A firm that rents sorting fleets to parcel centres for their peak seasons needs a small battery robot. It carries one parcel over a tiled deck and tips it sideways off a tray into a chute. The robots move between sites several times a year, are lifted by hand, nudge each other and run with little care. Wear parts must come off with hand tools.

The tiles carry RFID tags and magnetic guide strips. Chutes line the straight lanes. Robots also pass under feed belts. They charge themselves at the firm's 24 V, 20 A docks. A dock's nose is 60 mm wide and 36 mm high, centred 67 mm above the deck, and enters the robot by 25 mm. A level slit 8 mm high, centred 68.5 mm above the deck, holds its sprung contacts, one above and one below.

| Need | Target or limit |
|---|---|
| Volume | 3,000 a year |
| Parcel | 5 kg; a 300 x 200 mm carton lies flat |
| Friction of parcel on tray | up to 0.5, must still slide off |
| Chute rim | 80 mm high, 215 mm from the lane's centre line |
| Tipping time | 0.6 s at most |
| Travel speed | 1.5 m/s |
| Turning on the spot | inside a 550 mm circle |
| Height, tray level | 220 mm at most |
| Mass | 12.5 kg at most |
| Running time at 30 W average | 4 h |
| Full recharge | 25 min at most |
| Steps between tiles | 2 mm |
| Force on a hand caught under the closing, empty tray | 140 N at most |
| Knock from another robot at 0.4 m/s | no damage |
| Change of a worn wheel tread | 5 min, from outside |
| Price | €1,600 at most |

The designer's answer:

## What the lane and the chute fix

A 480 x 380 mm rectangle sweeps 612 mm when it turns, which is too much. With ends bowed to 255 mm radius and corners of 70 mm, the same length and width sweep 488 mm. The wheels stand proud of the sides, to 406 mm overall. That leaves 12 mm to a chute rim on each side.

The tray's lip rises 27° at its edge. Tipped by 45°, it would slope down by only 18° and could hold a soft parcel with friction above 0.32. At 60° it slopes by 33° and releases up to 0.65, so the tray tips 60°.

## Main choices

| Choice | Kept | Lost, and why |
|---|---|---|
| Hinge | inside the body, 146 mm out and 88 mm up; cranked arms rise through slots in the deck | on the deck's edge, 148 mm out and 135 mm up: the tipped lip reaches 194 mm, short of the rim |
| Tilt drive | crank and link | the same 7 N m gearmotor on the hinge: up to 11 N m are needed |
| Support | unsprung swivel casters, sprung drive wheels | fixed drive wheels, sprung casters: an off-centre parcel would pitch the body |
| Cells | lithium titanate | common lithium-ion charged at 1C: about an hour |

With the low hinge, the tipped lip stands 234 mm out and 97 mm up.

## Tipping up hard, closing softly

A carton on the flat floor, against the far ramp, has its middle 186 mm from the hinge: 49 N x 0.186 m = 9.1 N m. Tray and arms, about 1.4 kg, add at most 2.0 N m. The crank is 24 mm long and the rocker 46 mm. The worst ratio, in mid-stroke, is about 1.9, so 7 N m become 13 N m at the tray. The stroke takes 148° of crank, or 0.41 s at 60 rpm.

With the tray level, the crank is near dead centre and the tray rests on four rubber posts. A dropped parcel therefore hardly turns the motor.

The link pulls the tray up metal on metal, but pushes it down through a spring with 18 mm of give. The spring passes on at most 82 N x 46 mm = 3.8 N m over about the last 23°.

In mid-stroke, peak torque puts 10.5 N m / 24 mm = 438 N on the link, 25 mm beyond the front crank bearing. Two 6803 bearings, 22.4 mm apart, keep this off the gearbox. The front one sees about 930 N at peak and about 620 N at rated torque, against a static rating near 0.9 kN. Peak torque is for rare jams only. Near the ends of the stroke the crank multiplies a jam's pull, so the controller lowers the motor's current there, in step with the crank's lever on the link. The pull then stays within 438 N, which still gives 438 N x 40 mm = 17.5 N m at the tray.

## Wheels that keep their grip

Reaching 1.5 m/s within half a metre takes 2.25 m/s². For 17.5 kg, robot and parcel at their limits, that is 39 N, or 0.73 N m at each 74 mm wheel. A direct-drive hub motor gives 0.8 N m, without gears to wear. It needs 40.5 rad/s x 0.3 + 2.7 A x 2.2 ohm = 18 V of the 24 V.

A swing arm presses each tyre down with 39 N, whatever the load. At friction 0.7, both tyres grip with 55 N against 43 N at rated torque. With both wheels fully dropped, about 48 N remain. Each wheel rises 2.5 mm and drops 2.8 mm.

As the parcel leaves, I take 100 N on one tyre. At the clamp's edge, 83.5 mm inboard, the hollow 12 mm axle then sees 56 MPa. At its lead slots it is about 50 MPa, or 150 MPa with a notch factor of 3: under half of C45's yield. The 6001 bearings are far from their limit. The robot does not tip over: 49 N x 47 mm = 2.3 N m about the tyre, against 84 N x 187 mm = 15.7 N m.

## Stacking under 220 mm

The battery, 88 mm high, sets the deck at 131 mm. The 42 mm gearmotor lies lengthwise under the deck. The posts lift the tray's floor to 151 mm, and its end walls reach 198 mm. Battery and tilt drive sit on opposite sides for balance.

The pack holds 144 Wh: 4.8 h at 30 W. Its 6 Ah take 18 minutes at 20 A.

## Pieces and processes

At 3,000 a year the price aim allows moulds for the covers, but not press tools for every bracket. Sheet parts are laser cut and bent. Small blocks are sawn from bar.

| Pieces | Material | Process and what it asks |
|---|---|---|
| Shell, skirt, tray | ABS | injection moulding; 2.5 to 3 mm walls, draft, ribs |
| Front window, lamp lens | PC | injection moulding; bonded flange |
| Charging port | PC-ABS V0 | injection moulding |
| Chassis | aluminium 5052-H32, 5 mm | laser, then drilled; flat |
| Guards, brackets, strap | aluminium 5052-H32, 2 mm | laser and bend |
| Tilt frame; caster bridges | steel S235, 3 and 2 mm | laser and bend |
| Tray arms, crank | steel S355 | laser, welded to tube or shaft |
| Drums, motor covers | aluminium A380 | die cast, bearing seats turned |
| Axles, hinge shaft | steel C45 | turned, ground |
| Swing arms | aluminium 6061-T6 | cut from plate, milled |
| Clamp caps, pivot blocks | aluminium 6061-T6 | sawn; groove milled or holes drilled |
| Tyres | TPU | moulded onto turned rims |

The mass limit decides the chassis: steel of the same thickness would weigh nearly three times as much. The skirt is plastic, so RFID coil and magnetic sensors read the floor through it. They stand 30 mm up, over windows in the chassis; whether the metal round these leaves enough signal is to be tested.

Bought: stators and magnet rings, gearmotor, bearings, bushes, casters, battery, sensors and screws.

## Leads

Phase and encoder leads leave each wheel through the hollow axle and cross only the swing arm's small movement. Drive board (rear right) and main board (front left) are joined by one harness. No lead goes to the shell, so it lifts off freely once the tray and the shell's own eight screws are off.

## Assembly and repair

1. Fit the swing arms to the chassis, drop in the complete hub motors, clamp them, and set the guards over them.
2. Add casters, boards, tilt frame, gearmotor, arms and link.
3. Add sensor, port, battery and pillars. Screw the skirt on from below.
4. Lower the shell over the level arms, then screw the tray to the arms.

For a worn tread, three M3 screws on the wheel's face release rim and tyre.

## Check

| Target | Verdict |
|---|---|
| 3,000 a year | processes chosen for it |
| 5 kg, carton flat | carton: met, the flat floor is 245 mm wide and takes it lengthwise. 5 kg: the drive gives 13 N m against 11; with the parcel far to the rear the tray is too weak by estimate, to be tested: missed without the cross-piece named below |
| Friction 0.5 | the lip's slope allows 0.65. The round ends close in to about 245 mm at the lip, so the corners of a 300 mm carton must ride over a low rim there: missed. The rim climbs at about 50°, and the 10° of fall that remain release only up to 0.18. On the chute's side the ends must open to over 300 mm, and further for a carton that lies off the middle. Their form has to be worked out, as straight ends at the tray's full length would sweep over 550 mm |
| Chute rim | met: lip 19 mm past it, lowest edge 96 mm up |
| Tipping 0.6 s | to be tested; 0.41 s plus starting and stopping |
| 1.5 m/s | met at rated torque, 18 V |
| 550 mm circle | met: 488 mm |
| Height | met: 198 mm |
| Mass | 10 kg specified; adding up the pieces gives about 11.3 kg. The 1.2 kg left must also carry the changes named below: not shown until they are drawn and the robot is weighed |
| Lifting by hand | missed: there are no grips, and the skirt's low edge is only 8 mm off the deck, and 15 mm at the front. Grips that bear on the chassis must be added |
| 4 h | met if the average stays at 30 W: 4.8 h |
| Recharge | 18 min if the dock holds 20 A up to the full pack's 27 to 28 V. One that stays at 24 V can't fill it: the firm must be asked, and the drive board may need a step-up charger |
| Dock's nose | met: the port is 63 x 41 mm at its narrowest and 33 mm deep; its tongue, 5.4 mm thick with the blades, is centred 68.5 mm up |
| 2 mm steps | met by the drive wheels' travel; casters to be tested |
| Hand force | missed. In the last 23° it is (3.8 + 2.0) N m / 64 mm = 91 N at the slots, but over 140 N under the tray's ribs nearest the hinge, 41 mm from it. Higher up, the motor could press with 200 N or more at the slots. The limit of 438 N on the link doesn't prevent it, as it still allows 17.5 N m / 64 mm = 273 N; only a lower current limit for closing could. The arms must be closed through a spring over the whole stroke, with 1.0 N m at most, and a folding apron must keep fingers at least 41 mm inboard of the hinge: (1.0 + 2.0) N m / 41 mm = 73 N, plus the share of the cross-piece named below. Without the apron, a finger 18 mm thick meets the ribs only 13 mm inboard, with up to 230 N |
| Knock at 0.4 m/s | 1.4 J at 17.5 kg; to be tested |
| Tread change | three screws; time to be tested |
| Price | not costed, which must be done before release; served by direct drive, bent sheet, sawn blocks and one bracket for both ends |

Weak spots, all still open:

- There is no bumper. A crash at full speed brings 20 J and will break covers; whether the firm wants one for that is to be asked. To spare a leg, the controller starts the braking when the obstacle sensor sees anything within 0.7 m: 20 J / 43 N = 0.46 m to stop, and 0.24 m for a delay of up to 0.16 s at 1.5 m/s. Whether the sensor sees a leg that far ahead is to be tested.
- The arm slots are unguarded, and the upward stroke has no give. The motor backs off when its Hall sensors show that the crank lags; the force that remains is to be measured. Rubber lips must close the slots, which have to be widened for them as only 0.8 mm is free on each side of an arm. How the lips close behind an arm that rises out of them has to be worked out.
- The arms carry the tray at its front half. A 5 kg parcel far to the rear and away from the hinge may sink that end by about 7 mm and strain the plastic too much for every tip, an estimate still to be tested. A steel cross-piece on the arms must carry the rear half; its load on the drive and on a caught hand has to be worked out.
- A dense parcel at the very front (10.2 N m) together with hard braking (about 6 N m) can lift the rear casters, which hold about 11 N m. So 5 kg may lie only (11 - 6) N m / 49 N = 0.10 m off the middle: either the feed belts lay it there, which the firm must confirm, or the tray needs a stop.
- There is no stop button on top, only a rocker switch in the port and the radio. A button that cuts and brakes all three motors, so that a loaded tray sinks slowly, must be sunk into the robot's rear, out of the way of nudges. It must stand on the chassis, to keep the shell free of leads. The drive board needs a third relay for it, as its two brake only the wheels.

The model that follows doesn't have these changes yet: the tray's wider ends, its cross-piece, the closing spring over the whole stroke, the apron, the slots' lips, the stop button and the grips. Each of them holds up its release: the first two for the parcel's sake, the rest for people's.

design.py (build123d, millimetres) builds the pieces and their assembly, and ends with product, the parts list, where each made piece names the folder of its shop programs. Its other words: bodies: what moves as one, the first standing still; joins: how the copies of a body hold; joints: a tree, each at 0 in the pose drawn; after: joints that move first; lifted: off the floor for this move; stops: copies that meet at the end of a range; loops: pins that close a linkage; rolls: how it runs on the floor; springs: their two ends; order: each copy with the way it comes from, and how far; show: about six seconds of the product at work; along: threaded on before the wire is fixed; carries: the load of its use; yearly: how many are made in a year; spec: the ratings, loads, sizes and flows of such a product; drives: what moves each axis; tools: tool points with their payload; harnesses: wires and cables with their ends, holds and runs, cut to length; tolerances: datums, sizes and fits that matter, by piece. Part 1 of 3:

FILE: design.py
import functools
import math

from build123d import *

# The front lies at +y, the charging port at -y; the tray tips toward +x.

# Body
LENGTH, WIDTH = 480, 380
END_R, CORNER_R = 255, 70
WALL, DRAFT = 2.5, 1
SHUT_OFF = 2.5  # the sides of the wheel arches and of the port's notch lean by this
DECK_Z, DECK_INSET, EAVE_Z, SHOULDER_R, CROWN_R = 131, 42, 124, 20, 60
SEAM_Z, SEAM_SIDE_Z, SEAM_REAR_Z, SEAM_FRONT_Z = 46, 78, 84, 52
SEAM_SIDE_Y, SEAM_END_X = 155, 172
SEAM_LAP, SEAM_PLAY = 6, 0.3  # the skirt's lip stands behind the shell's edge
SKIRT_Z, SKIRT_INSET, SKIRT_R = 8, 4.8, 7
NOSE_Y, NOSE_RISE, NOSE_R = 110, 3, 300  # the skirt's floor rises, to ride over the joints of the tiles
POCKET_Z, POCKET_W, POCKET_INSET = 107.5, 12, 13
POCKET_SIDE_Y, POCKET_FRONT_ANGLE, POCKET_REAR_ANGLE = (-64, 53), 26, 32
SLOT_X, SLOT_W = (-33, 152), 11.6
POST_X, POST_Y, POST_D, POST_H, POST_FOOT, POST_SCREW_Y, POST_FALL = 60, 185, 16, 17, (11, 5, 2), 16, 9
PANE_W, PANE_L, PANE_PITCH, PANE_Y = 20.5, 17, 23.5, -212
VISOR_X, VISOR_CHIN_X, VISOR_Z = 148, 53, (76, 86, 93, 105)
PORT_W, PORT_Z, PORT_R = 80, (44, 90), 8
PORT_THROAT_W, PORT_FLARE, PORT_WALL, PORT_DRAFT = 64, (20, 30), 2, 0.7  # the sides flare toward the mouth, and lead the charger in
ARCH_W, ARCH_X = 82, 171.5
PANE_PLAY, PANE_LAP, PANE_T = 0.2, 4, 1.8
RIB_T, DECK_RIB_H, POST_BOSS_Z = 1.4, 6, 119

# Tray
TRAY_WALL, TRAY_HEM_Z, TRAY_FLOOR_Z, TRAY_LIP_Z, TRAY_TOP_Z = 3, 142, 151, 169, 198
TRAY_HALF_W, TRAY_FLOOR_R, TRAY_TOP_R, TRAY_COVE_R, TRAY_RIM_R = 182, 207, 235, 12, 1
TRAY_RAMP_X = (-140, 105)
TRAY_HEM = (160, 208, 45)
TRAY_STEP_X, TRAY_SCALLOP_X, TRAY_SCALLOP_W, TRAY_SCALLOP_H = (125, 134), 78, 62, 14
FLUTE_N, FLUTE_PITCH, FLUTE_R, FLUTE_SINK = 9, 38, 34, 1
TRAY_SCREW_X = (-19, 63)
TRAY_RIB_T, TRAY_RIB_PITCH, TRAY_RIB_Y = 1.8, 41, (-160, -115, -70, -25, 20, 58, 123, 160)
KEEL_X, KEEL_Y = (-105, 105), (-72, 130)  # here the ribs reach down to the arms; beyond, they rise to the hem
SLEEVE_D, SLEEVE_HEAD = 8, (12, 2)  # steel takes the screws' clamp

# Wheels
WHEEL_D, TYRE_X, RIM_X = 74, (174, 201), 203
AXLE_Z = WHEEL_D / 2

# Tilt
HINGE_X, HINGE_Z, TILT = 146, 88, 60
ARM_Y, ARM_T, ARM_W, ARM_TOP_Z = (58, 123), 10, 13, 135
ARM_KNEE_X, ARM_ELBOW_X, ARM_TIP_X = 90, 82, -27
ARM_HUB_R, ARM_EYE_R, HINGE_D, PIN_D = 15, 9, 10, 6
ROCKER_L, ROCKER_ANGLE, CRANK_L, LINK_L = 46, -78, 24, 88
GEARMOTOR_AT, GEARMOTOR_D, GEARBOX_L, MOTOR_L = (52, 82), 42, 52, 66
GEARMOTOR_PILOT, GEARMOTOR_PCD, GEARMOTOR_SHAFT, SHAFT_L, KEY_W, KEY_L = 28, 35, 10, 25, 3, 20  # key to DIN 6885
CRANK_BEARING, CRANK_BEARING_Z, CRANK_COLLAR_D = (17, 26, 5), (2.3, 24.7), 19.5  # 6803 to ISO 15, placed from the gearbox's face
CRANK_SEATS = (16.99, 25.98)  # g6 and N6
HOUSING_L, HOUSING_DOWEL_PITCH, HOUSING_LIP_D, CRANK_SET_Z = 30, 34, 23, 15
CRANK_T, CRANK_HUB_R, LINK_T, LINK_EYE_R = 8, 14, 5, 12
LINK_GIVE, LINK_WINDOW, LINK_TONGUE = 18, 14.4, 6.5  # the link pulls rigidly, and shortens by so much when it pushes
LINK_RELIEF_X, LINK_RELIEF = 153, (24, 10, 2)  # the link's end dips into frame and chassis as it gives
LINK_SPRING_D, LINK_SPRING_WIRE, LINK_SPRING_L, LINK_SPRING_FREE, LINK_SPRING_COILS = 12, 1.4, 46, 63, 14  # 40 N, and 82 N at the end
SLIDER_R, SLIDER_FLANGE, SLIDER_BACK, SLIDER_TIP, SLIDER_T = 7, (10, 4.2), 12.5, 25, 9.8
SLIDER_PIN, SLIDER_WASHER, BALL_SPACER = (10, 10, 13), (8.4, 23, 4), (8.2, 14, 3)  # shoulder screw to ISO 7379, washer to DIN 6340
TRAY_STOP_AT = (103, 72.9)  # the rear arm meets this screw's head just under level, and its tail just past full tilt
BALL_BORE, BALL_D, BALL_W, BALL_RACE_D = 8, 13, 8, 16  # GE8C to ISO 12240-1
FRAME_T, FRAME_X, FRAME_TOP_Z = 3, (22, 168), 104
HINGE_BLOCK, HINGE_SCREW_PITCH, BUSH_D, BUSH_L, BUSH_FLANGE, BUSH_PRESS = (22, 44, 5), 32, 12, 9, 1, 0.06
HINGE_PLAY = (1.3, 0.15)  # free at the rear bush, set at the front one
TUBE_D, TUBE_WALL = 20, 4
HOME_AT, HOME_GAP = (108, 82), 0.9  # the sensor faces the front arm

# Hub motor, by distance from the robot's middle
RIM_D, RIM_SEAT_D, RIM_DISH, RIM_PCD = 53, 62, (37, 49, 8), 22
TREAD_N, TREAD_W = 36, 1.6
AXLE_X, AXLE_D, AXLE_BODY_D, AXLE_BORE = 79, 12, 15, 7
AXLE_SLOT_X, AXLE_SLOT_W = (119, 134), 6
AXLE_COLLAR, STATOR_FLAT, MAGNET_OVERHANG = (17.5, 4), 6.4, 3  # collar and flat seat and clock the encoder board and the stator
BEARING_X, BEARING_D, BEARING_W = (108, 175), 28, 8  # 6001 to ISO 15
DRUM_X, DRUM_D, DRUM_FLANGE, DRUM_BORE, COVER_PCD = (136, 191), 54, (60, 10), 48, 54
COVER_X, COVER_FLANGE_T, COVER_SPIGOT = 106, 4, 2.7
STATOR_X, STATOR_D, STATOR_L, AIR_GAP, TEETH, POLES = 147, 40, 24, 0.5, 18, 20
ENCODER_X, ENCODER_D, POLE_RING, LEAD_R, ENCODER_SOCKET_R = 142, 46, (32, 42, 2), 12.5, 12
AXLE_BLOCK, AXLE_SCREW_PITCH, CLAMP_GAP = (25, 30, 10), (13, 20), 1  # the cap of the split clamp
SLIP, PRESS = 0.03, 0.02  # off the shaft in running and slip fits, off the bore in press fits
BEARING_SEAT_D, FIXED_SEAT_D, FLOATING_SEAT_D, WAVE_T = 27.98, 12.01, 11.98, 2.5  # N7, m5 and f6

# Suspension: the body stands on four rigid casters, and each hub motor is sprung on a swing arm
PIVOT_X, PIVOT_BLOCK, PIVOT_BLOCK_X, PIVOT_SCREW_AT, PIVOT_BUSH = 58, (22, 44, 13), 53, (48, 11), (8, 8, 12)
SWING_T, SWING_W, SWING_EYE, SWING_PLAY, SWING_FORK_R, SWING_WING = 10, 62, 6, 0.3, 4, 10
SWING_CLAMP_AT = (88, -21)  # this hole holds the arm on the mill
SPRING_AT, BUMP_GAP, BUFFER = (117, 35), 1.3, (8, 14, 2)  # the wheel rises 2.5 and drops 2.8
SPRING_D, SPRING_WIRE, SPRING_L, SPRING_FREE, SPRING_COILS, SPRING_HEAD_T = 19, 2, 18, 26.5, 4, 3  # 39 N under each tyre
SWING_TOP_Z = AXLE_Z - CLAMP_GAP / 2
SWING_Z, PIVOT_Z = SWING_TOP_Z - SWING_T, SWING_TOP_Z - SWING_T / 2

# Chassis and what stands on it
CHASSIS_Z, CHASSIS_T, CHASSIS_INSET = 20, 5, 7.6  # its edge backs the skirt's wall
BASE_Z = CHASSIS_Z + CHASSIS_T
SHEET_T, K_FACTOR, BOARD_T, PILOT_D = 2, 0.38, 1.6, 2.3
CLINCH_HOLE, STANDOFF_HOLE, STANDOFF_L, PILLAR_FLATS, PILLAR_THREAD, PILLAR_STUD = 5.4, 4.2, 10, 10, 14, 6
DOWEL_D, DOWEL_L, DOWEL_SUNK, DOWEL_PITCH, DOWEL_HOLE, DOWEL_SLOT = 4, 12, 8, 36, 4.05, 5
MOTOR_GAP_X, MOTOR_GAP_W, COVER_GAP_W = 126, 62, 46
CLAMP_HOLES = [(-85, -94), (90, -96), (85, 95), (-150, 85)]  # they hold the chassis on the mill
CHASSIS_WINDOWS = [(-85, 95, 72, 56), (-4, 86, 40, 56), (118, 92, 44, 30), (0, 148, 76, 20),
                   (-118, -94, 46, 52), (-52, -94, 46, 52), (52, -96, 56, 48), (128, -96, 56, 52)]
GUARD_W, GUARD_TOP_Z, GUARD_LIP, FOOT_L, FOOT_HOLE = 92, 82, 14, 19, 12
ARCH_PLATE_Z, ARCH_PLATE_T, ARCH_PLATE_R, ARCH_SCREW_AT = (11, 79), 1, 10, (36, 60)
GUARD_X = ARCH_X - ARCH_PLATE_T
CASTER_X, CASTER_Y, CASTER_H, CASTER_WHEEL, CASTER_TRAIL, CASTER_HOLE = 98, 165, 45, (30, 13), 11, 57
BRIDGE_HALF, BRIDGE_W = 32, 28
BRACKET_Y, BRACKET_W, BRACKET_TOP_Z, BRACKET_WINDOW, PORT_BOSS_L = 200, 112, 101, (64, 46, 86), 12
PORT_DEPTH, PORT_SCREW_X, PORT_SWITCH_AT, PORT_LAMP_AT = 37, 47, (-15, -11.5), (-21, 9)
BLADE_W, BLADE_L, BLADE_T, TONGUE_T = 55, 24, 1.2, 3
BLADE_TAB, BLADE_DETENT = (9, 9.5, 17), (2, 5)  # place, width and length of the push-on tab to DIN 46244
BLADE_STAKES, BLADE_HEAD = ((-21, 6, 4), (21, 6, 4)), (7.8, 1.1)
SENSOR_SIZE, SENSOR_Z, SENSOR_SCREW, BAFFLE = (70, 31, 24), 90, (28, 94), (6, 21)
# The pack's 40 cells lie lengthwise in two blocks of five nested rows of four, with the BMS at one end
BATTERY_AT, BATTERY_SIZE, FOAM_T, FOAM_GAP, STRAP_W, STRAP_TAB = (-86, -96), (152, 90, 88), 5, 3.5, 40, 20
DRIVE_BOARD_AT, DRIVE_BOARD = (90, -96), (160, 84)
MAIN_BOARD_AT, MAIN_BOARD = (-85, 95), (100, 70)
READER, READER_WINDOW, READER_SOCKET_AT, BOARD_MARGIN = (80, 70), (58, 70), (-20, 24), 5
GUIDE_Y, GUIDE_BOARD, GUIDE_ROW, GUIDE_PITCH, GUIDE_N, GUIDE_WINDOW = 177, (88, 26), 9, 11, 8, (90, 17)  # two rows of Hall sensors
LAMP_BOARD_Y, LAMP_BOARD, LAMP_SCREW_X, LAMP_SOCKET_X = -205, (138, 26), 64, 46
AERIAL_AT, AERIAL_STUD = (-155, 125), 8
TIE_MOUNTS = [(x, y, BASE_Z, way, "Chassis-1") for x, y, way in ((100, -43, 0), (-30, -44, 0), (64, -47, 0), (0, 46, 0), (0, 126, 0), (-6, -152, 0), (1, -126, 90), (1, -66, 90))]
TIE_MOUNTS += [(s * PIVOT_SCREW_AT[0], 0, BASE_Z + PIVOT_BLOCK[2], 90, f"Pivot block-{n}") for n, s in ((1, 1), (2, -1))]
TIE_MOUNTS += [(s * (CASTER_X - 19), t * CASTER_Y, CASTER_H + SHEET_T, 90, f"Caster bridge-{n}") for n, s, t in ((1, 1, 1), (2, -1, 1), (3, 1, -1))]

CASTERS = [(s * CASTER_X, t * CASTER_Y) for t in (1, -1) for s in (1, -1)]
TRAY_SCREWS = [(x, y) for y in ARM_Y for x in TRAY_SCREW_X]
POST_SCREWS = [(s * POST_X, t * POST_Y + u * POST_SCREW_Y) for s in (1, -1) for t in (1, -1) for u in (1, -1)]
LAMP_SCREWS = [(s * LAMP_SCREW_X, LAMP_BOARD_Y) for s in (1, -1)]
SKIRT_SCREWS = [(s * x, y) for x, y in ((68, 202), (159, -146), (60, 41)) for s in (1, -1)]
FRAME_SCREWS = [(36, 66), (36, 115), (115, 66), (150, 115)]
GUARD_SCREW_Y, BRACKET_SCREW_X = 38.5, 30
GUARD_SCREWS = [(s * (GUARD_X - FOOT_HOLE), t * GUARD_SCREW_Y) for s in (1, -1) for t in (1, -1)]
BRIDGE_SCREWS = [(x + s * (BRIDGE_HALF - SHEET_T + FOOT_HOLE), y) for x, y in CASTERS for s in (1, -1)]
BRACKET_SCREWS = [(s * BRACKET_SCREW_X, t * (BRACKET_Y + FOOT_HOLE)) for t in (1, -1) for s in (1, -1)]
STRAP_HALF = BATTERY_SIZE[0] / 2 + 0.5 + SHEET_T
STRAP_SCREWS = [(BATTERY_AT[0] + s * (STRAP_HALF - SHEET_T + FOOT_HOLE), BATTERY_AT[1]) for s in (1, -1)]
FOOT_SCREWS = GUARD_SCREWS + BRIDGE_SCREWS + BRACKET_SCREWS + STRAP_SCREWS
AXLE_BLOCK_X = AXLE_X + AXLE_BLOCK[0] / 2
BLOCK_SCREWS = [(AXLE_BLOCK_X + s * AXLE_SCREW_PITCH[0] / 2, t * AXLE_SCREW_PITCH[1] / 2) for s in (1, -1) for t in (1, -1)]
PIVOT_SCREWS = [(s * PIVOT_SCREW_AT[0], t * PIVOT_SCREW_AT[1]) for s in (1, -1) for t in (1, -1)]
SPRING_POSTS = [(s * SPRING_AT[0], s * SPRING_AT[1]) for s in (1, -1)]
DOWELS = [(s * PIVOT_SCREW_AT[0], t * DOWEL_PITCH / 2) for s in (1, -1) for t in (1, -1)]
NUTS_BELOW = FOOT_SCREWS + FRAME_SCREWS + PIVOT_SCREWS + SPRING_POSTS + [AERIAL_AT]
BOARD_HOLES = {(w, h): [(s * (w / 2 - BOARD_MARGIN), t * (h / 2 - BOARD_MARGIN)) for s in row for t in (1, -1)]
               for (w, h), row in ((DRIVE_BOARD, (1, 0, -1)), (MAIN_BOARD, (1, -1)), (READER, (1, -1)))}
STANDOFFS = [(x + u, y + v) for (x, y), size in ((DRIVE_BOARD_AT, DRIVE_BOARD), (MAIN_BOARD_AT, MAIN_BOARD), ((0, 0), READER)) for u, v in BOARD_HOLES[size]]
BOARD_HOLES[GUIDE_BOARD] = [(s * (GUIDE_BOARD[0] / 2 - BOARD_MARGIN), BOARD_MARGIN - GUIDE_BOARD[1] / 2) for s in (1, -1)]
STANDOFFS += [(u, t * (GUIDE_Y + v)) for t in (1, -1) for u, v in BOARD_HOLES[GUIDE_BOARD]]
BOARD_Z, LAMP_BOARD_Z = CHASSIS_Z + STANDOFF_L, POCKET_Z - WALL
PORT_MID_Z = sum(PORT_Z) / 2
CHEEK_Y = [y + s * (ARM_T / 2 + play + BUSH_FLANGE + FRAME_T) for s, y, play in zip((-1, 1), ARM_Y, HINGE_PLAY)]  # outer faces
CLIP_Y = [y + s * (HINGE_BLOCK[2] + play) for s, y, play in zip((-1, 1), CHEEK_Y, HINGE_PLAY)]
GEARBOX_Y, CRANK_Y = CHEEK_Y[0] - HOUSING_L, ARM_Y[0] + ARM_T / 2 - CRANK_T
LINK_Y = CRANK_Y + CRANK_T + BALL_SPACER[2] + BALL_W / 2
SLIDER_Y = ARM_Y[0] + ARM_T / 2 + SLIDER_WASHER[2]
CLIP_SPAN, TUBE_L = CLIP_Y[1] - CLIP_Y[0], ARM_Y[1] - ARM_Y[0] - ARM_T
SWING_FORK = PIVOT_BLOCK[1] + 2 * BUSH_FLANGE + SWING_PLAY


def tan(degrees):
    return math.tan(math.radians(degrees))


def polar(radius, degrees, centre=(0, 0)):
    return centre[0] + radius * math.cos(math.radians(degrees)), centre[1] + radius * math.sin(math.radians(degrees))


def level(z):
    return Plane.XY.offset(z)


def upright(y):
    """A plane across the robot: its own x and y are the robot's x and z, and it looks to the rear."""
    return Plane.XZ.offset(-y)


def block(x, y, z):
    return Solid.make_box(x[1] - x[0], y[1] - y[0], z[1] - z[0], Plane((x[0], y[0], z[0])))


def rounded_outline(points):
    """A face through (x, y) or (x, y, corner radius)."""
    with BuildSketch() as outline:
        with BuildLine():
            Polyline([p[:2] for p in points], close=True)
        make_face()
        for x, y, radius in (p for p in points if len(p) == 3):
            fillet(outline.vertices().sort_by_distance((x, y, 0))[0], radius)
    face = outline.face()
    return face if face.normal_at().Z > 0 else -face


def turned(profile):
    """A piece revolved about z from (radius, z) points."""
    with BuildPart() as piece:
        with BuildSketch(Plane.XZ):
            add(rounded_outline(profile))
        revolve(axis=Axis.Z)
    return piece.part


def lever(hub_r, eye_r, length, direction=0):
    """Two round ends and their tangents."""
    flank = math.degrees(math.acos((hub_r - eye_r) / length))
    eye = polar(length, direction)
    with BuildSketch() as outline:
        with BuildLine():
            hub = ThreePointArc(*[polar(hub_r, direction + a) for a in (flank, 180, -flank)])
            end = ThreePointArc(*[polar(eye_r, direction + a, eye) for a in (-flank, 0, flank)])
            Line(hub @ 1, end @ 0)
            Line(end @ 1, hub @ 0)
        make_face()
    return outline.face()


def bowed_plan(half_w, half_l, end_r, corner_r):
    """Straight sides and bowed ends."""
    side = half_l - end_r + math.sqrt(end_r**2 - half_w**2)
    with BuildSketch() as outline:
        with BuildLine():
            for s in (1, -1):
                Line((s * half_w, -s * side), (s * half_w, s * side))
                ThreePointArc((s * half_w, s * side), (0, s * half_l), (-s * half_w, s * side))
        make_face()
        fillet(outline.vertices(), corner_r)
    return outline.face()


def plan(inset):
    return bowed_plan(WIDTH / 2 - inset, LENGTH / 2 - inset, END_R - inset, CORNER_R - inset)


def pocket_places():
    """x, y and outward direction of the eight shell screws."""
    end_y = LENGTH / 2 - END_R
    corner = (WIDTH / 2 - CORNER_R, end_y + math.sqrt((END_R - CORNER_R) ** 2 - (WIDTH / 2 - CORNER_R) ** 2))
    right = [(WIDTH / 2 - POCKET_INSET, y, 0) for y in POCKET_SIDE_Y]
    right.append((*polar(CORNER_R - POCKET_INSET, POCKET_FRONT_ANGLE, corner), POCKET_FRONT_ANGLE))
    right.append((*polar(END_R - POCKET_INSET, POCKET_REAR_ANGLE - 90, (0, -end_y)), POCKET_REAR_ANGLE - 90))
    return right + [(-x, y, 180 - way) for x, y, way in right]


@functools.cache
def dome(depth=0.0):
    """The shell's form, or the same at a depth under its skin."""
    foot = SEAM_Z - 10 - depth
    lean = lambda z: depth + (z - SEAM_Z) * tan(DRAFT)
    slope = math.degrees(math.atan2(DECK_Z - EAVE_Z, DECK_INSET - (EAVE_Z - SEAM_Z) * tan(DRAFT)))
    eave, top = EAVE_Z - depth * tan(45 - slope / 2), DECK_Z - depth
    with BuildPart() as form:
        for z, inset in ((foot, lean(foot)), (eave, lean(eave)), (top, DECK_INSET + depth * tan(slope / 2))):
            with BuildSketch(level(z)):
                add(plan(inset))
        loft(ruled=True)
        fillet([e for e in form.edges() if all(abs(v.Z - eave) < 0.01 for v in e.vertices())], SHOULDER_R - depth)
        fillet(form.faces().sort_by(Axis.Z)[-1].edges(), CROWN_R - depth)
    return form.part


def wave(half, top, crest):
    """A hump over the seam's low line: a crest arc, and a hollow arc on each side."""
    knee = (crest, top - (top - SEAM_Z) * crest / half)
    with BuildSketch() as hump:
        with BuildLine():
            ThreePointArc((-knee[0], knee[1]), (0, top), knee)
            for s in (1, -1):
                TangentArc((s * half, SEAM_Z), (s * knee[0], knee[1]), tangent=(-s, 0))
            Polyline((-half, SEAM_Z), (-half, 0), (half, 0), (half, SEAM_Z))
        make_face()
    return hump.face()


@functools.cache
def under_seam():
    """All that lies under the shell's wavy lower edge."""
    with BuildPart() as under:
        add(block((-WIDTH, WIDTH), (-LENGTH, LENGTH), (-100, SEAM_Z)))
        for s in (1, -1):
            extrude(Plane.YZ.offset(s * 120) * wave(SEAM_SIDE_Y, SEAM_SIDE_Z, 55), WIDTH - 120, dir=(s, 0, 0))
        for s, top, crest in ((1, SEAM_FRONT_Z, 80), (-1, SEAM_REAR_Z, 70)):
            extrude(upright(s * (SEAM_SIDE_Y + 2)) * wave(SEAM_END_X, top, crest), LENGTH - SEAM_SIDE_Y - 2, dir=(0, s, 0))
    return under.part


def pockets(grow):
    """The U-shaped screw pockets in the shoulder."""
    with BuildPart() as cutters:
        for x, y, way in pocket_places():
            with BuildSketch(level(POCKET_Z - grow)):
                with Locations(Location((*polar(15, way, (x, y)), 0), way)):
                    SlotCenterToCenter(30, POCKET_W + 2 * grow)
            extrude(amount=DECK_Z - POCKET_Z + 5, taper=-2)
    return cutters.part


def visor_outline(grow):
    chin, root, tip, top = VISOR_Z
    half = [(VISOR_CHIN_X - 5, chin, 2), (VISOR_CHIN_X, root, 6), (VISOR_X - 5, tip, 2), (VISOR_X + 1, top, 1.5)]
    with BuildSketch() as outline:
        add(rounded_outline(half + [(-x, z, r) for x, z, r in half[::-1]]))
        if grow:
            offset(amount=grow)
    return outline.face()


def visor_prism(grow, draft):
    """The front window's outline, drawn forward with draft."""
    start, reach = 178, 110
    with BuildPart() as prism:
        for y, more in ((start, 0), (start + reach, reach * tan(draft))):
            with BuildSketch(upright(y)):
                add(visor_outline(grow + more))
        loft(ruled=True)
    return prism.part


def pane_prisms(inset, taper):
    with BuildPart() as prisms:
        with BuildSketch(level(EAVE_Z - 5)):
            with Locations((0, PANE_Y)), GridLocations(PANE_PITCH, 0, 3, 1):
                RectangleRounded(PANE_W - 2 * inset, PANE_L - 2 * inset, 1.5)
        extrude(amount=15, taper=taper)
    return prisms.part


def port_notch(way):
    """The gap for the charging port, in the shell (1) or in the skirt (-1)."""
    half, end = PORT_W / 2 + 0.3, PORT_Z[way > 0] + 0.3 * way
    wide, mouth = half + 50 * tan(SHUT_OFF), end - 50 * way
    return Solid.extrude(upright(-215) * rounded_outline([(-wide, mouth), (wide, mouth), (half, end, PORT_R), (-half, end, PORT_R)]), (0, -100, 0))


@functools.cache
def shell_room():
    """The hollow under the shell, round its pockets, ribs and bosses."""
    under = DECK_Z - WALL
    with BuildPart() as room:
        add(dome(WALL))
        add(pockets(WALL), mode=Mode.SUBTRACT)
        ribs = [((0, y), (WIDTH, RIB_T)) for y in (-160, -100, -30, 30, sum(ARM_Y) / 2, 160)]
        ribs += [((-95, 0), (RIB_T, LENGTH)), ((95, 30 - LENGTH / 4), (RIB_T, LENGTH / 2))]
        for at, size in ribs:
            with BuildSketch(level(under - DECK_RIB_H)), Locations(at):
                Rectangle(*size)
            extrude(amount=DECK_RIB_H + 1, taper=-DRAFT, mode=Mode.SUBTRACT)
        with BuildSketch(level(POST_BOSS_Z)), Locations(POST_SCREWS):
            Circle(3)
        extrude(amount=DECK_Z - POST_BOSS_Z, taper=-DRAFT, mode=Mode.SUBTRACT)
    return room.part


def shell_openings():
    """Arm slots, screw holes and the three rear windows."""
    with BuildPart() as cutters:
        with BuildSketch(level(DECK_Z - WALL - 1.5)):
            with Locations([(sum(SLOT_X) / 2, y) for y in ARM_Y]):
                RectangleRounded(SLOT_X[1] - SLOT_X[0], SLOT_W, 3)
        extrude(amount=WALL + 3, taper=-DRAFT)
        with BuildSketch(level(POST_BOSS_Z)), Locations(POST_SCREWS):
            Circle(PILOT_D / 2 - 0.05)
        extrude(amount=DECK_Z + 1 - POST_BOSS_Z, taper=-0.5)
        with BuildSketch(level(POCKET_Z - WALL - 1)), Locations([p[:2] for p in pocket_places()]):
            Circle(2.5)
        extrude(amount=WALL + 2)
        add(pane_prisms(0.1, -SHUT_OFF))
    return cutters.part


def make_shell():
    with BuildPart() as shell:
        add(dome())
        for cutter in (pockets(0), shell_room(), under_seam(), port_notch(1), visor_prism(-0.3, 0.6), shell_openings()):
            add(cutter, mode=Mode.SUBTRACT)
    return shell.part


def front_window_form():
    with BuildPart() as form:
        add(dome() & visor_prism(-0.2 - PANE_PLAY, 0))
        add(dome(WALL + 0.05) & visor_prism(PANE_LAP + 1, -DRAFT))  # bonding flange
    return form.part


def behind_front_window():
    return dome(WALL + PANE_T) + (dome(PANE_T) & visor_prism(-0.3 - PANE_T, -DRAFT / 2))


def make_front_window():
    with BuildPart() as window:
        add(front_window_form())
        add(behind_front_window(), mode=Mode.SUBTRACT)
    return window.part


def lens_flange():
    with BuildPart() as flange:
        with BuildSketch(level(EAVE_Z - 12)), Locations((0, PANE_Y)):
            RectangleRounded(2 * PANE_PITCH + PANE_W + 2 * PANE_LAP, PANE_L + 2 * PANE_LAP, 3)
        extrude(amount=22, taper=DRAFT)
    return flange.part


def lamp_lens_form():
    """Three panes on one bonding flange."""
    with BuildPart() as form:
        add(dome() & pane_prisms(0.1, DRAFT))
        add(dome(WALL + 0.05) & lens_flange())
    return form.part


def behind_lamp_lens():
    return dome(WALL + PANE_T) + (dome(PANE_T) & pane_prisms(PANE_T, 2))


def make_lamp_lens():
    with BuildPart() as lens:
        add(lamp_lens_form())
        add(behind_lamp_lens(), mode=Mode.SUBTRACT)
    return lens.part


@functools.cache
def tub(depth=0.0):
    """The skirt's form, or the same at a depth under its skin."""
    floor = SKIRT_Z + depth
    with BuildPart() as form:
        for z in (floor - 1, PORT_Z[1] + 5 + depth):
            with BuildSketch(level(z)):
                add(plan(SKIRT_INSET + depth - (z - SKIRT_Z) * tan(DRAFT)))
        loft(ruled=True)
        with BuildSketch(Plane.YZ):
            add(rounded_outline([(-LENGTH, 0), (-LENGTH, floor), (NOSE_Y, floor, NOSE_R - depth), (LENGTH, floor + (LENGTH - NOSE_Y) * tan(NOSE_RISE)), (LENGTH, 0)]))
        extrude(amount=WIDTH, both=True, mode=Mode.SUBTRACT)
        fillet([e for e in form.edges() if e.bounding_box().max.Z < SEAM_Z and e.bounding_box().size.X < WIDTH - 20], SKIRT_R - depth)
    return form.part


def skirt_cones(grow):
    """The hollow cones on which the skirt meets the chassis"""
    with BuildPart() as cones:
        with BuildSketch(level(CHASSIS_Z - WALL + grow)), Locations(SKIRT_SCREWS):
            Circle(6 + grow)
        extrude(amount=-(CHASSIS_Z - SKIRT_Z), taper=-10)
    return cones.part


def skirt_openings():
    """Wheel arches, and the holes for motors, casters and screws."""
    with BuildPart() as cutters:
        with BuildSketch(level(SKIRT_Z - 1)), GridLocations(2 * ARCH_X + 40, 0, 2, 1):
            RectangleRounded(40, ARCH_W, 3)
        extrude(amount=PORT_Z[1], taper=-SHUT_OFF)
        with BuildSketch(level(SKIRT_Z - 1)):
            with GridLocations(ARCH_X + 5 + MOTOR_GAP_X, 0, 2, 1):
                RectangleRounded(ARCH_X + 5 - MOTOR_GAP_X, COVER_GAP_W, 4)
            with Locations(CASTERS):
                Circle(CASTER_HOLE / 2)
        extrude(amount=CHASSIS_Z - SKIRT_Z, taper=-3)
        with BuildSketch(level(CHASSIS_Z - WALL - 1)), Locations(SKIRT_SCREWS):
            Circle(2.6)
        extrude(amount=WALL + 2)
    return cutters.part


def skirt_lip():
    """The band inside the shell's edge, before it is hollowed: it passes a knock on to the skirt and the chassis"""
    return (dome(WALL + SEAM_PLAY) & under_seam().moved(Pos(0, 0, SEAM_LAP))) - under_seam()


def make_skirt():
    with BuildPart() as skirt:
        add(tub() & under_seam())
        add(skirt_lip())
        add(tub(WALL) - skirt_cones(WALL), mode=Mode.SUBTRACT)
        for cutter in (skirt_cones(0), port_notch(-1), skirt_openings()):
            add(cutter, mode=Mode.SUBTRACT)
    return skirt.part


@functools.cache
def dish(depth=0.0):
    """The tray's hollow, or its underside: round ends, and a ramp up to each lip."""
    floor, top = TRAY_FLOOR_Z - depth, TRAY_TOP_Z + 6 - depth
    flare = (TRAY_TOP_R - TRAY_FLOOR_R) / (TRAY_TOP_Z - TRAY_FLOOR_Z)
    radius = lambda z: TRAY_FLOOR_R + flare * (z - TRAY_FLOOR_Z) + depth * math.hypot(1, flare)
    rise = TRAY_LIP_Z - TRAY_FLOOR_Z
    with BuildPart() as form:
        add(turned([(0, floor - 1), (radius(floor - 1), floor - 1), (radius(top), top), (0, top)]))
        with BuildSketch(Plane.XZ):
            with BuildLine():
                ends = []
                for s, start in zip((-1, 1), TRAY_RAMP_X):
                    run = TRAY_HALF_W - 2 - abs(start)
                    bend = (run**2 + rise**2) / (2 * rise) + depth
                    reach = run + (2 if depth else 1)
                    lip = (start + s * reach, floor + bend - math.sqrt(bend**2 - reach**2))
                    ends.append((lip[0] + s * (top - lip[1]) * tan(2), top + 1))
                    TangentArc((start, floor), lip, tangent=(s, 0))
                    Line(lip, ends[-1])
                Line(*[(x, floor) for x in TRAY_RAMP_X])
                Line(*ends)
            make_face()
        extrude(amount=LENGTH, both=True, mode=Mode.INTERSECT)
        fillet([e for e in form.edges() if e.geom_type != GeomType.LINE and (e @ 0.5).Z < TRAY_LIP_Z], TRAY_COVE_R + depth)
    return form.part


@functools.cache
def fluted_dish(depth=0.0):
    """The dish with the flutes of its discharge ramp."""
    way = Vector(TRAY_HALF_W - 2 - TRAY_RAMP_X[1], 0, TRAY_LIP_Z - TRAY_FLOOR_Z)
    with BuildPart() as hollow:
        add(dish(depth))
        with BuildSketch(Plane((TRAY_RAMP_X[1], 0, TRAY_FLOOR_Z), x_dir=(0, 1, 0), z_dir=way)):
            with Locations((0, -FLUTE_R - FLUTE_SINK)), GridLocations(FLUTE_PITCH, 0, FLUTE_N, 1):
                Circle(FLUTE_R - depth)
        extrude(amount=way.length, mode=Mode.SUBTRACT)
    return hollow.part


@functools.cache
def under_tray_edge():
    """All that lies under the tray's edge: low lips, and two end walls with a scallop each, diagonally opposite."""
    crest, foot = TRAY_STEP_X
    with BuildSketch() as wall:
        Polygon((-foot, TRAY_LIP_Z), (-WIDTH, TRAY_LIP_Z), (-WIDTH, 0), (WIDTH, 0), (WIDTH, TRAY_LIP_Z), (foot, TRAY_LIP_Z),
                (crest, TRAY_TOP_Z), (-crest, TRAY_TOP_Z), align=None)
        radius = TRAY_SCALLOP_W**2 / (8 * TRAY_SCALLOP_H) + TRAY_SCALLOP_H / 2
        with Locations((-TRAY_SCALLOP_X, TRAY_TOP_Z - TRAY_SCALLOP_H + radius)):
            Circle(radius, mode=Mode.SUBTRACT)
        fillet([v for v in wall.vertices() if abs(v.X) < crest - 1], 14)
        fillet([v for v in wall.vertices() if crest - 1 < abs(v.X) < foot + 1], 5)
    with BuildPart() as under:
        half = extrude(Plane.XZ * wall.face(), LENGTH)
        add(half.rotate(Axis.Z, 180))
    return under.part


def keel():
    """The room that the tray's ribs fill."""
    top = TRAY_HEM_Z + 3
    with BuildPart() as room:
        with BuildSketch(Plane.XZ):
            Polygon((KEEL_X[0], ARM_TOP_Z), (KEEL_X[1], ARM_TOP_Z), (KEEL_X[1] + 25, top), (WIDTH, top), (WIDTH, TRAY_TOP_Z), (-WIDTH, TRAY_TOP_Z), (-WIDTH, top), (KEEL_X[0] - 50, top), align=None)
        extrude(amount=LENGTH, both=True)
        with BuildSketch(Plane.YZ):
            Polygon((KEEL_Y[0], ARM_TOP_Z), (KEEL_Y[1], ARM_TOP_Z), (TRAY_HEM[1], top), (TRAY_HEM[1], TRAY_TOP_Z), (-TRAY_HEM[1], TRAY_TOP_Z), (-TRAY_HEM[1], top), align=None)
        extrude(amount=WIDTH, both=True, mode=Mode.INTERSECT)
    return room.part


@functools.cache
def tray_body():
    """The tray before it is hollowed: dish, hem, ribs and screw bosses."""
    half_w, end_r, corner_r = TRAY_HEM
    hem = lambda inset: bowed_plan(half_w - inset, end_r - inset, end_r - inset, corner_r - inset)
    top, under = TRAY_LIP_Z - 4, TRAY_FLOOR_Z - TRAY_WALL
    tip = TRAY_RIB_T - 2 * (under - ARM_TOP_Z) * tan(DRAFT / 2)
    rib_x = lambda k: TRAY_SCREW_X[0] + k * TRAY_RIB_PITCH
    grid = [((0, y), (WIDTH, tip)) for y in TRAY_RIB_Y]
    grid += [((x, 0), (tip, 2 * TRAY_RIB_Y[-1] if abs(abs(x) - POST_X) < POST_D else LENGTH)) for x in map(rib_x, range(-2, 4))]
    start, end = TRAY_RIB_Y[2], TRAY_RIB_Y[-2]  # short ribs between these spread the load over the arms
    grid += [((rib_x(k / 3), (start + end) / 2), (tip, end - start)) for k in range(-2, 8) if k % 3]
    with BuildPart() as ribs:
        for at, size in grid:
            with BuildSketch(level(ARM_TOP_Z - 1)), Locations(at):
                Rectangle(*size)
            extrude(amount=top + 3 - ARM_TOP_Z, taper=-DRAFT / 2)
        add(keel(), mode=Mode.INTERSECT)
        with BuildSketch(level(ARM_TOP_Z)), Locations(TRAY_SCREWS):
            Circle(SLEEVE_D / 2 + 2.5)
        extrude(amount=under + 1 - ARM_TOP_Z, taper=-5)
    with BuildPart() as body:
        extrude(level(TRAY_HEM_Z) * hem(0), top - TRAY_HEM_Z, taper=-DRAFT)
        cells = extrude(level(ARM_TOP_Z - 1) * hem(1.9), top + 2 - ARM_TOP_Z, taper=DRAFT, mode=Mode.SUBTRACT)
        add(ribs.part & cells)
        add(fluted_dish(TRAY_WALL))
    return body.part


def tray_screw_holes():
    """The seats of the four sleeves."""
    (head, sunk), deep = SLEEVE_HEAD, TRAY_FLOOR_Z - ARM_TOP_Z
    with BuildPart() as holes, Locations([(x, y, TRAY_FLOOR_Z) for x, y in TRAY_SCREWS]):
        add(turned([(0, 0), (head / 2 + 0.35, 0), (head / 2 + 0.3, -sunk), (SLEEVE_D / 2 + 0.4, -sunk), (SLEEVE_D / 2 + 0.3, -deep), (0, -deep)]))
    return holes.part


def make_tray():
    with BuildPart() as tray:
        add(tray_body())
        add(under_tray_edge(), mode=Mode.INTERSECT)
        add(fluted_dish(), mode=Mode.SUBTRACT)
        fillet([e for e in tray.edges() if (e @ 0.5).Z > TRAY_LIP_Z - 0.5], TRAY_RIM_R)
        add(tray_screw_holes(), mode=Mode.SUBTRACT)
    return tray.part


def sleeve_outline():
    (head, sunk), long = SLEEVE_HEAD, TRAY_FLOOR_Z - ARM_TOP_Z
    return [(SLEEVE_D / 2 - 0.3, 0), (SLEEVE_D / 2, 0.3), (SLEEVE_D / 2, long - sunk), (head / 2, long - sunk), (head / 2, long)]


def make_tray_sleeve():  # countersunk for ISO 10642 M4
    outline = sleeve_outline()
    with BuildPart() as sleeve:
        add(turned([(0, 0), *outline, (0, outline[-1][1])]))
        with Locations((0, 0, outline[-1][1])):
            CounterSinkHole(2.25, 4.6, counter_sink_angle=90)
    return sleeve.part


def make_rest_post():
    """A rubber buffer on a diamond foot, whose outer tip follows the fall of the deck."""
    hub_r, tip_r, thick = POST_FOOT
    reach = POST_SCREW_Y + tip_r + 1
    with BuildPart() as post:
        with BuildSketch(level(thick)), PolarLocations(0, 2, 90):
            add(lever(hub_r, tip_r, POST_SCREW_Y))
        extrude(amount=-3 * thick)
        with BuildSketch(Plane.YZ):
            Polygon((-reach, 0), (-reach, -reach), (reach, -reach), (reach, (POST_D / 2 - reach) * tan(POST_FALL)), (POST_D / 2, 0), align=None)
        extrude(amount=reach, both=True, mode=Mode.SUBTRACT)
        add(turned([(0, thick), (POST_D / 2 + 0.3, thick), (POST_D / 2, POST_H, 1.5), (0, POST_H)]))
        with GridLocations(0, 2 * POST_SCREW_Y, 1, 2):
            Hole(1.6)
    return post.part


def blind_hole(d, depth, core=None, core_depth=None):
    """A hole down from z = 0; if tapped, its core hole runs on to the drill's point."""
    core, core_depth = core or d, core_depth or depth
    step = [(d / 2, -depth), (core / 2, -depth)] if core < d else []
    return turned([(0, 0), (d / 2, 0), *step, (core / 2, -core_depth), (0, -core_depth - core / 2 / tan(59))])


def rim_profile():
    floor_d, mouth_d, deep = RIM_DISH
    top, web = RIM_X - TYRE_X[0], DRUM_X[1] - TYRE_X[0]
    return [(0, web), (DRUM_D / 2, web), (DRUM_D / 2, 0.5), (DRUM_D / 2 + 0.5, 0), (RIM_SEAT_D / 2, 0), (RIM_SEAT_D / 2, top - deep), (RIM_D / 2, top - deep),
            (RIM_D / 2, top - 0.6), (RIM_D / 2 - 0.6, top), (mouth_d / 2, top), (floor_d / 2, top - deep), (0, top - deep)]


def make_wheel_rim():
    with BuildPart() as rim:
        add(turned(rim_profile()))
        with PolarLocations(RIM_PCD / 2, 3):
            Hole(1.7)
    return rim.part


def tyre_form():
    """The tyre's outside, with the tread notches in its outer shoulder."""
    wide = TYRE_X[1] - TYRE_X[0]
    with BuildPart() as form:
        add(turned([(0, 0), (WHEEL_D / 2, 0, 4), (WHEEL_D / 2, wide, 7), (0, wide)]))
        notch = extrude(Plane.XZ * rounded_outline([(AXLE_Z - 6, wide + 0.5), (AXLE_Z + 0.5, wide - 6), (AXLE_Z + 0.5, wide + 0.5)]), TREAD_W / 2, both=True, mode=Mode.PRIVATE)
        with PolarLocations(0, TREAD_N):
            add(notch, mode=Mode.SUBTRACT)
    return form.part


def make_tyre():
    with BuildPart() as tyre:
        add(tyre_form())
        Hole(RIM_D / 2)
        with BuildSketch():
            Circle(RIM_SEAT_D / 2)
        extrude(amount=RIM_X - RIM_DISH[2] - TYRE_X[0], mode=Mode.SUBTRACT)
    return tyre.part


def drum_profile():
    long, (flange_d, flange_l), body = DRUM_X[1] - DRUM_X[0], DRUM_FLANGE, (DRUM_D - 2 * SLIP) / 2
    ledge, seat = STATOR_X + STATOR_L - DRUM_X[0], BEARING_X[1] - DRUM_X[0]
    floor = seat + BEARING_W
    return [(0, long), (body - 0.8, long), (body, long - 0.8), (body, flange_l + 3), (flange_d / 2, flange_l), (flange_d / 2, 0), (DRUM_BORE / 2 + 0.5, 0), (DRUM_BORE / 2, 0.5),
            (DRUM_BORE / 2, ledge), (22.7, ledge), (22, long - 4.5, 1.5), (17.8, long - 4.5, 1.5), (17.2, seat), (BEARING_D / 2 + 0.5, seat), (BEARING_SEAT_D / 2, seat + 0.5),
            (BEARING_SEAT_D / 2, floor), (12.75, floor), (12.75, floor + 2.5, 0.6), (0, floor + 2.5)]


def make_motor_drum():
    with BuildPart() as drum:
        add(turned(drum_profile()))
        with PolarLocations(RIM_PCD / 2, 3):
            Hole(1.5)
        with Locations(Rot(180, 0, 0)), PolarLocations(COVER_PCD / 2, 6):
            add(blind_hole(3, 7, 2.5, 8.5), mode=Mode.SUBTRACT)
    return drum.part


def cover_profile():
    face, seat, spigot = DRUM_X[0] - COVER_X, BEARING_X[0] - COVER_X, (DRUM_BORE - SLIP) / 2
    end, back, ring = face + COVER_SPIGOT, face - COVER_FLANGE_T, POLE_RING[1] / 2
    return [(12.5, 0), (17, 0, 1), (17.3, 9, 1.5), (22.3, 9, 2), (22.9, back, 1), (DRUM_FLANGE[0] / 2 - 0.15, back), (DRUM_FLANGE[0] / 2, face), (spigot, face), (spigot, end - 0.5),
            (spigot - 0.5, end), (ring, end), (ring, end - POLE_RING[2]), (20.2, end - POLE_RING[2]), (19.2, 12, 1.5), (BEARING_D / 2 + 0.6, 12),
            (BEARING_SEAT_D / 2, 11.4), (BEARING_SEAT_D / 2, seat), (12.5, seat)]


def make_motor_cover():
    with BuildPart() as cover:
        add(turned(cover_profile()))
        with PolarLocations(COVER_PCD / 2, 6):
            Hole(1.7)
    return cover.part


def axle_outline():
    inner, outer, end = BEARING_X[0] + BEARING_W - AXLE_X, BEARING_X[1] - WAVE_T - AXLE_X, BEARING_X[1] + BEARING_W - AXLE_X
    seat, floating, body, shank = FIXED_SEAT_D / 2, FLOATING_SEAT_D / 2, (AXLE_BODY_D - SLIP) / 2, (AXLE_D - SLIP) / 2
    collar, stop = AXLE_COLLAR[0] / 2, ENCODER_X - BOARD_T - AXLE_X
    return [(shank - 0.5, 0), (shank, 0.5), (shank, inner - BEARING_W - 1), (seat, inner - BEARING_W - 0.5), (seat, inner), (body - 0.3, inner), (body, inner + 0.3),
            (body, stop - AXLE_COLLAR[1]), (collar, stop - AXLE_COLLAR[1]), (collar, stop), (body, stop),
            (body, outer - 0.3), (body - 0.3, outer), (floating, outer), (floating, end - 1), (floating - 0.5, end)]


def make_axle():
    outline = axle_outline()
    with BuildPart() as axle:
        add(turned([(0, 0), *outline, (0, outline[-1][1])]))
        with Locations(Rot(180, 0, 0)):
            add(blind_hole(AXLE_BORE, AXLE_SLOT_X[1] - AXLE_X), mode=Mode.SUBTRACT)
            CounterSinkHole(AXLE_BORE / 2, AXLE_BORE / 2 + 0.5, 2, 90)
        with BuildSketch(Plane.YZ), Locations((0, sum(AXLE_SLOT_X) / 2 - AXLE_X)):
            SlotOverall(AXLE_SLOT_X[1] - AXLE_SLOT_X[0], AXLE_SLOT_W, rotation=90)
        extrude(amount=AXLE_D, both=True, mode=Mode.SUBTRACT)
        add(block((STATOR_FLAT, AXLE_D), (-AXLE_D, AXLE_D), (ENCODER_X - BOARD_T - AXLE_X, outline[-1][1])), mode=Mode.SUBTRACT)
    return axle.part


def make_axle_block():  # it clamps the axle on the swing arm
    with BuildPart() as piece:
        with BuildSketch():
            Rectangle(*AXLE_BLOCK[:2])
        extrude(amount=AXLE_BLOCK[2])
        with BuildSketch(Plane.YZ), Locations((0, -(CLAMP_GAP + SLIP) / 2)):
            Circle(AXLE_D / 2)
        extrude(amount=AXLE_BLOCK[0], both=True, mode=Mode.SUBTRACT)
        with GridLocations(*AXLE_SCREW_PITCH, 2, 2):
            Hole(2.25)
    return piece.part


def make_encoder_board():
    with BuildPart() as board:
        with BuildSketch() as outline:
            Circle(ENCODER_D / 2)
            Circle(AXLE_BODY_D / 2 + 0.05, mode=Mode.SUBTRACT)
            with Locations((STATOR_FLAT + 0.05, 0)):
                Rectangle(2, AXLE_BODY_D, align=(Align.MIN, Align.CENTER))
            fillet([v for v in outline.vertices() if abs(v.X - STATOR_FLAT) < 0.1], 0.5)
            with Locations((-LEAD_R, 0)):
                SlotOverall(9, 5, rotation=90, mode=Mode.SUBTRACT)  # for the phase leads
        extrude(amount=BOARD_T)
    return board.part


def make_board(size):
    with BuildPart() as board:
        with BuildSketch():
            RectangleRounded(*size, 3)
            with Locations(BOARD_HOLES[size]):
                Circle(1.6, mode=Mode.SUBTRACT)
        extrude(amount=BOARD_T)
    return board.part


def make_drive_board():
    return make_board(DRIVE_BOARD)


def make_main_board():
    return make_board(MAIN_BOARD)


def make_guide_board():
    return make_board(GUIDE_BOARD)


def make_lamp_board():
    with BuildPart() as board:
        with BuildSketch():
            RectangleRounded(*LAMP_BOARD, 3)
            with GridLocations(2 * LAMP_SCREW_X, 0, 2, 1):
                Circle(1.6, mode=Mode.SUBTRACT)
        extrude(amount=BOARD_T)
    return board.part

def chassis_flat():
    block_end = AXLE_X + AXLE_BLOCK[0] + 0.5
    with BuildSketch() as flat:
        add(plan(CHASSIS_INSET))
        for start, wide in ((block_end, COVER_GAP_W), (MOTOR_GAP_X + 1, MOTOR_GAP_W), (GUARD_X - 1, ARCH_W + 2)):
            with GridLocations(2 * start + 100, 0, 2, 1):
                RectangleRounded(100, wide, 3, mode=Mode.SUBTRACT)
        for x, y, *size in [(0, 0, *READER_WINDOW), *((0, s * (GUIDE_Y + GUIDE_ROW), *GUIDE_WINDOW) for s in (1, -1)), *CHASSIS_WINDOWS]:
            with Locations((x, y)):
                RectangleRounded(*size, 8, mode=Mode.SUBTRACT)
        with Locations((LINK_RELIEF_X, LINK_Y)):
            RectangleRounded(*LINK_RELIEF, mode=Mode.SUBTRACT)
        for d, places in ((CASTER_HOLE, CASTERS), (5.5, CLAMP_HOLES)):
            with Locations(places):
                Circle(d / 2, mode=Mode.SUBTRACT)
    return flat.face()


def chassis_holes():
    return (DOWEL_HOLE, DOWELS[::2]), (STANDOFF_HOLE, STANDOFFS), (4.5, [p[:2] for p in pocket_places()]), (CLINCH_HOLE, NUTS_BELOW + SKIRT_SCREWS)


def make_chassis():
    with BuildPart() as chassis:
        extrude(chassis_flat(), CHASSIS_T, dir=(0, 0, 1))
        for d, places in (*chassis_holes(), (3, LAMP_SCREWS)):
            with Locations(places):
                Hole(d / 2)
        with BuildSketch(), Locations(DOWELS[1::2]):
            SlotOverall(DOWEL_SLOT, DOWEL_HOLE, rotation=90)
        extrude(amount=CHASSIS_T, mode=Mode.SUBTRACT)
    return chassis.part


def allowance(t):
    """The flat length of a square bend whose inner radius is the thickness."""
    return math.pi / 2 * (1 + K_FACTOR) * t


def unfolded(t, *legs):
    """The flat length of legs that are measured over the outside, with square bends between them."""
    return sum(legs) - (len(legs) - 1) * (4 * t - allowance(t))


def folded(flat, t, bends):
    """Sheet metal from its flat. A bend is (direction of its flange, distance to its start, 1 up or -1 down), outermost first."""
    with BuildPart() as sheet:
        extrude(flat, t, dir=(0, 0, 1))
        for direction, start, up in bends:
            out = Vector(polar(1, direction))
            hinge = Axis(out * start + Vector(0, 0, 2 * t if up > 0 else -t), out.cross(Vector(0, 0, up)))
            flange = split(sheet.part, Plane(out * (start + allowance(t)), z_dir=out), mode=Mode.PRIVATE)
            split(bisect_by=Plane(out * start, z_dir=-out))
            revolve([f for f in sheet.faces() if abs(f.center().dot(out) - start) < 1e-4], hinge, 90)
            add(flange.translate(out * -allowance(t)).rotate(hinge, 90))
    return sheet.part


def guard_sheet():
    """Its feet point to -x from the upright's outer face; its lip shuts the wheel arch against fingers and dirt."""
    t = SHEET_T
    along = lambda z: unfolded(t, 0, z - BASE_Z)
    end = unfolded(t, 0, GUARD_TOP_Z - BASE_Z, GUARD_LIP)
    with BuildSketch() as flat:
        with Locations(((end - FOOT_L) / 2, 0)):
            RectangleRounded(end + FOOT_L, GUARD_W, 4)
        with Locations((along(AXLE_Z) - 30, 0)):
            SlotCenterToCenter(60, MOTOR_GAP_W, mode=Mode.SUBTRACT)
        with Locations((-FOOT_HOLE, 0)), GridLocations(0, 2 * GUARD_SCREW_Y, 1, 2):
            Circle(2.25, mode=Mode.SUBTRACT)
    return flat.face(), t, [(0, along(GUARD_TOP_Z) - 2 * t, -1), (0, -2 * t, 1)]


def make_wheel_guard():
    with BuildPart() as guard:
        add(folded(*guard_sheet()))
        with Locations(Plane.YZ), Locations((0, ARCH_SCREW_AT[1] - BASE_Z)), GridLocations(2 * ARCH_SCREW_AT[0], 0, 2, 1):
            Hole(1.5)
    return guard.part


def arch_plate_flat():
    """The back of the wheel arch, about the axle."""
    (low, high), half, gap = (z - AXLE_Z for z in ARCH_PLATE_Z), ARCH_W / 2 - 0.5, DRUM_D + 4
    with BuildSketch() as flat:
        add(rounded_outline([(-half, low, ARCH_PLATE_R), (half, low, ARCH_PLATE_R), (half, high, 2), (-half, high, 2)]))
        with Locations((0, 2 - gap / 2)):
            SlotCenterToCenter(gap, gap, rotation=90, mode=Mode.SUBTRACT)
        with Locations((0, ARCH_SCREW_AT[1] - AXLE_Z)), GridLocations(2 * ARCH_SCREW_AT[0], 0, 2, 1):
            Circle(1.7, mode=Mode.SUBTRACT)
    return flat.face()


def make_arch_plate():
    with BuildPart() as plate:
        extrude(arch_plate_flat(), ARCH_PLATE_T, dir=(0, 0, 1))
    return plate.part


HINGE_AT = (HINGE_X, HINGE_Z)


def frame_sheet():
    t, half, (left, right) = FRAME_T, (CHEEK_Y[1] - CHEEK_Y[0]) / 2, FRAME_X
    along = lambda z: unfolded(t, half, z - BASE_Z)
    with BuildSketch() as flat:
        add(rounded_outline([(left, -along(FRAME_TOP_Z), 12), (right, -along(FRAME_TOP_Z), 3), (right, along(FRAME_TOP_Z), 3), (92, along(FRAME_TOP_Z), 10),
                             (76, along(46), 6), (left, along(46), 5)]))
        with Locations((74, 6)):
            RectangleRounded(54, 40, 10, mode=Mode.SUBTRACT)
        with Locations((LINK_RELIEF_X, LINK_Y - sum(CHEEK_Y) / 2)):
            RectangleRounded(*LINK_RELIEF, mode=Mode.SUBTRACT)
        with Locations([(x, y - sum(CHEEK_Y) / 2) for x, y in FRAME_SCREWS]):
            Circle(2.25, mode=Mode.SUBTRACT)
        with Locations((GEARMOTOR_AT[0], -along(GEARMOTOR_AT[1]))):
            Circle(HOUSING_LIP_D / 2, mode=Mode.SUBTRACT)
            with PolarLocations(GEARMOTOR_PCD / 2, 4, 45):
                Circle(2.25, mode=Mode.SUBTRACT)
            with GridLocations(HOUSING_DOWEL_PITCH, 0, 2, 1):
                Circle(DOWEL_D / 2 + 0.15, mode=Mode.SUBTRACT)
        with Locations((TRAY_STOP_AT[0], -along(TRAY_STOP_AT[1]))):
            Circle(4.1, mode=Mode.SUBTRACT)
    return flat.face(), t, [(90, half - 2 * t, 1), (270, half - 2 * t, 1)]


def make_tilt_frame():
    with BuildPart() as frame:
        add(folded(*frame_sheet()))
        with Locations(Plane.XZ), Locations((HINGE_X, HINGE_Z - BASE_Z)):
            Hole(BUSH_D / 2)
            with GridLocations(HINGE_SCREW_PITCH, 0, 2, 1):
                Hole(1.5)
        with BuildSketch(Plane.XZ), Locations((HOME_AT[0], HOME_AT[1] - BASE_Z)):
            Circle(4)  # M8 x 1
        extrude(amount=-WIDTH, mode=Mode.SUBTRACT)
    return frame.part


def hat_bends(t, half, high):
    """Two legs down and two feet out, from a top that is half wide over the outside."""
    return [(way, unfolded(t, half, high) - 2 * t, 1) for way in (0, 180)] + [(way, half - 2 * t, -1) for way in (0, 180)]


def bridge_sheet():
    t = SHEET_T
    high = CASTER_H + t - BASE_Z
    with BuildSketch() as flat:
        RectangleRounded(2 * unfolded(t, BRIDGE_HALF, high, FOOT_L), BRIDGE_W, 4)
        with GridLocations(2 * unfolded(t, BRIDGE_HALF, high, FOOT_HOLE), 0, 2, 1):
            Circle(2.5, mode=Mode.SUBTRACT)
        Circle(4.2, mode=Mode.SUBTRACT)
    return flat.face(), t, hat_bends(t, BRIDGE_HALF, high)


def make_caster_bridge():
    return folded(*bridge_sheet())


def strap_sheet():
    t = SHEET_T
    high, across = FOAM_GAP + BATTERY_SIZE[2] + t, BATTERY_SIZE[1] / 2 + 0.5 + t
    with BuildSketch() as flat:
        Rectangle(2 * unfolded(t, STRAP_HALF, high, FOOT_L), STRAP_W)
        Rectangle(STRAP_W, 2 * unfolded(t, across, STRAP_TAB))
        fillet(flat.vertices(), 4)
        with GridLocations(2 * unfolded(t, STRAP_HALF, high, FOOT_HOLE), 0, 2, 1):
            Circle(2.5, mode=Mode.SUBTRACT)
    return flat.face(), t, [(way, across - 2 * t, -1) for way in (90, 270)] + hat_bends(t, STRAP_HALF, high)


def make_battery_strap():
    return folded(*strap_sheet())


def bracket_sheet():
    """One bracket serves the obstacle sensor at the front and the charging port at the rear; its foot points to +y."""
    t, (wide, low, high) = SHEET_T, BRACKET_WINDOW
    along = lambda z: -unfolded(t, 0, z - BASE_Z)
    with BuildSketch() as flat:
        with Locations((0, (along(BRACKET_TOP_Z) + FOOT_L) / 2)):
            RectangleRounded(BRACKET_W, FOOT_L - along(BRACKET_TOP_Z), 5)
        with Locations((0, along((low + high) / 2))):
            RectangleRounded(wide, high - low, 4, mode=Mode.SUBTRACT)
        for d, x, y in ((4.5, BRACKET_SCREW_X, FOOT_HOLE), (3.4, PORT_SCREW_X, along(PORT_MID_Z)), (3.4, SENSOR_SCREW[0], along(SENSOR_SCREW[1]))):
            with Locations((x, y), (-x, y)):
                Circle(d / 2, mode=Mode.SUBTRACT)
    return flat.face(), t, [(270, -2 * t, 1)]


def make_end_bracket():
    return folded(*bracket_sheet())


def swing_flat(stock=0):
    """In the robot's x and y: a fork round the pivot block, the bed of the axle, and a wing for the spring."""
    tail, half, end = PIVOT_X - SWING_EYE, SWING_W / 2, AXLE_X + AXLE_BLOCK[0]
    flank, root = SWING_FORK / 2 - stock, AXLE_X - stock
    tip, near, far = SPRING_AT[0] + SWING_WING, SPRING_AT[1] - SWING_WING, SPRING_AT[1] + SWING_WING
    with BuildSketch() as flat:
        add(rounded_outline([(tail, -half, 1), (AXLE_X + 8, -half, 6), (end, -AXLE_BLOCK[1] / 2, 3), (end, near, 5), (tip, near, 6), (tip, far, 6), (end, far, 8), (AXLE_X + 4, half, 8),
                             (tail, half, 1), (tail, flank), (root, flank, SWING_FORK_R), (root, -flank, SWING_FORK_R), (tail, -flank)]))
        with Locations(SPRING_AT):
            Circle(BUFFER[0] / 2 + 1, mode=Mode.SUBTRACT)
    return flat.face()
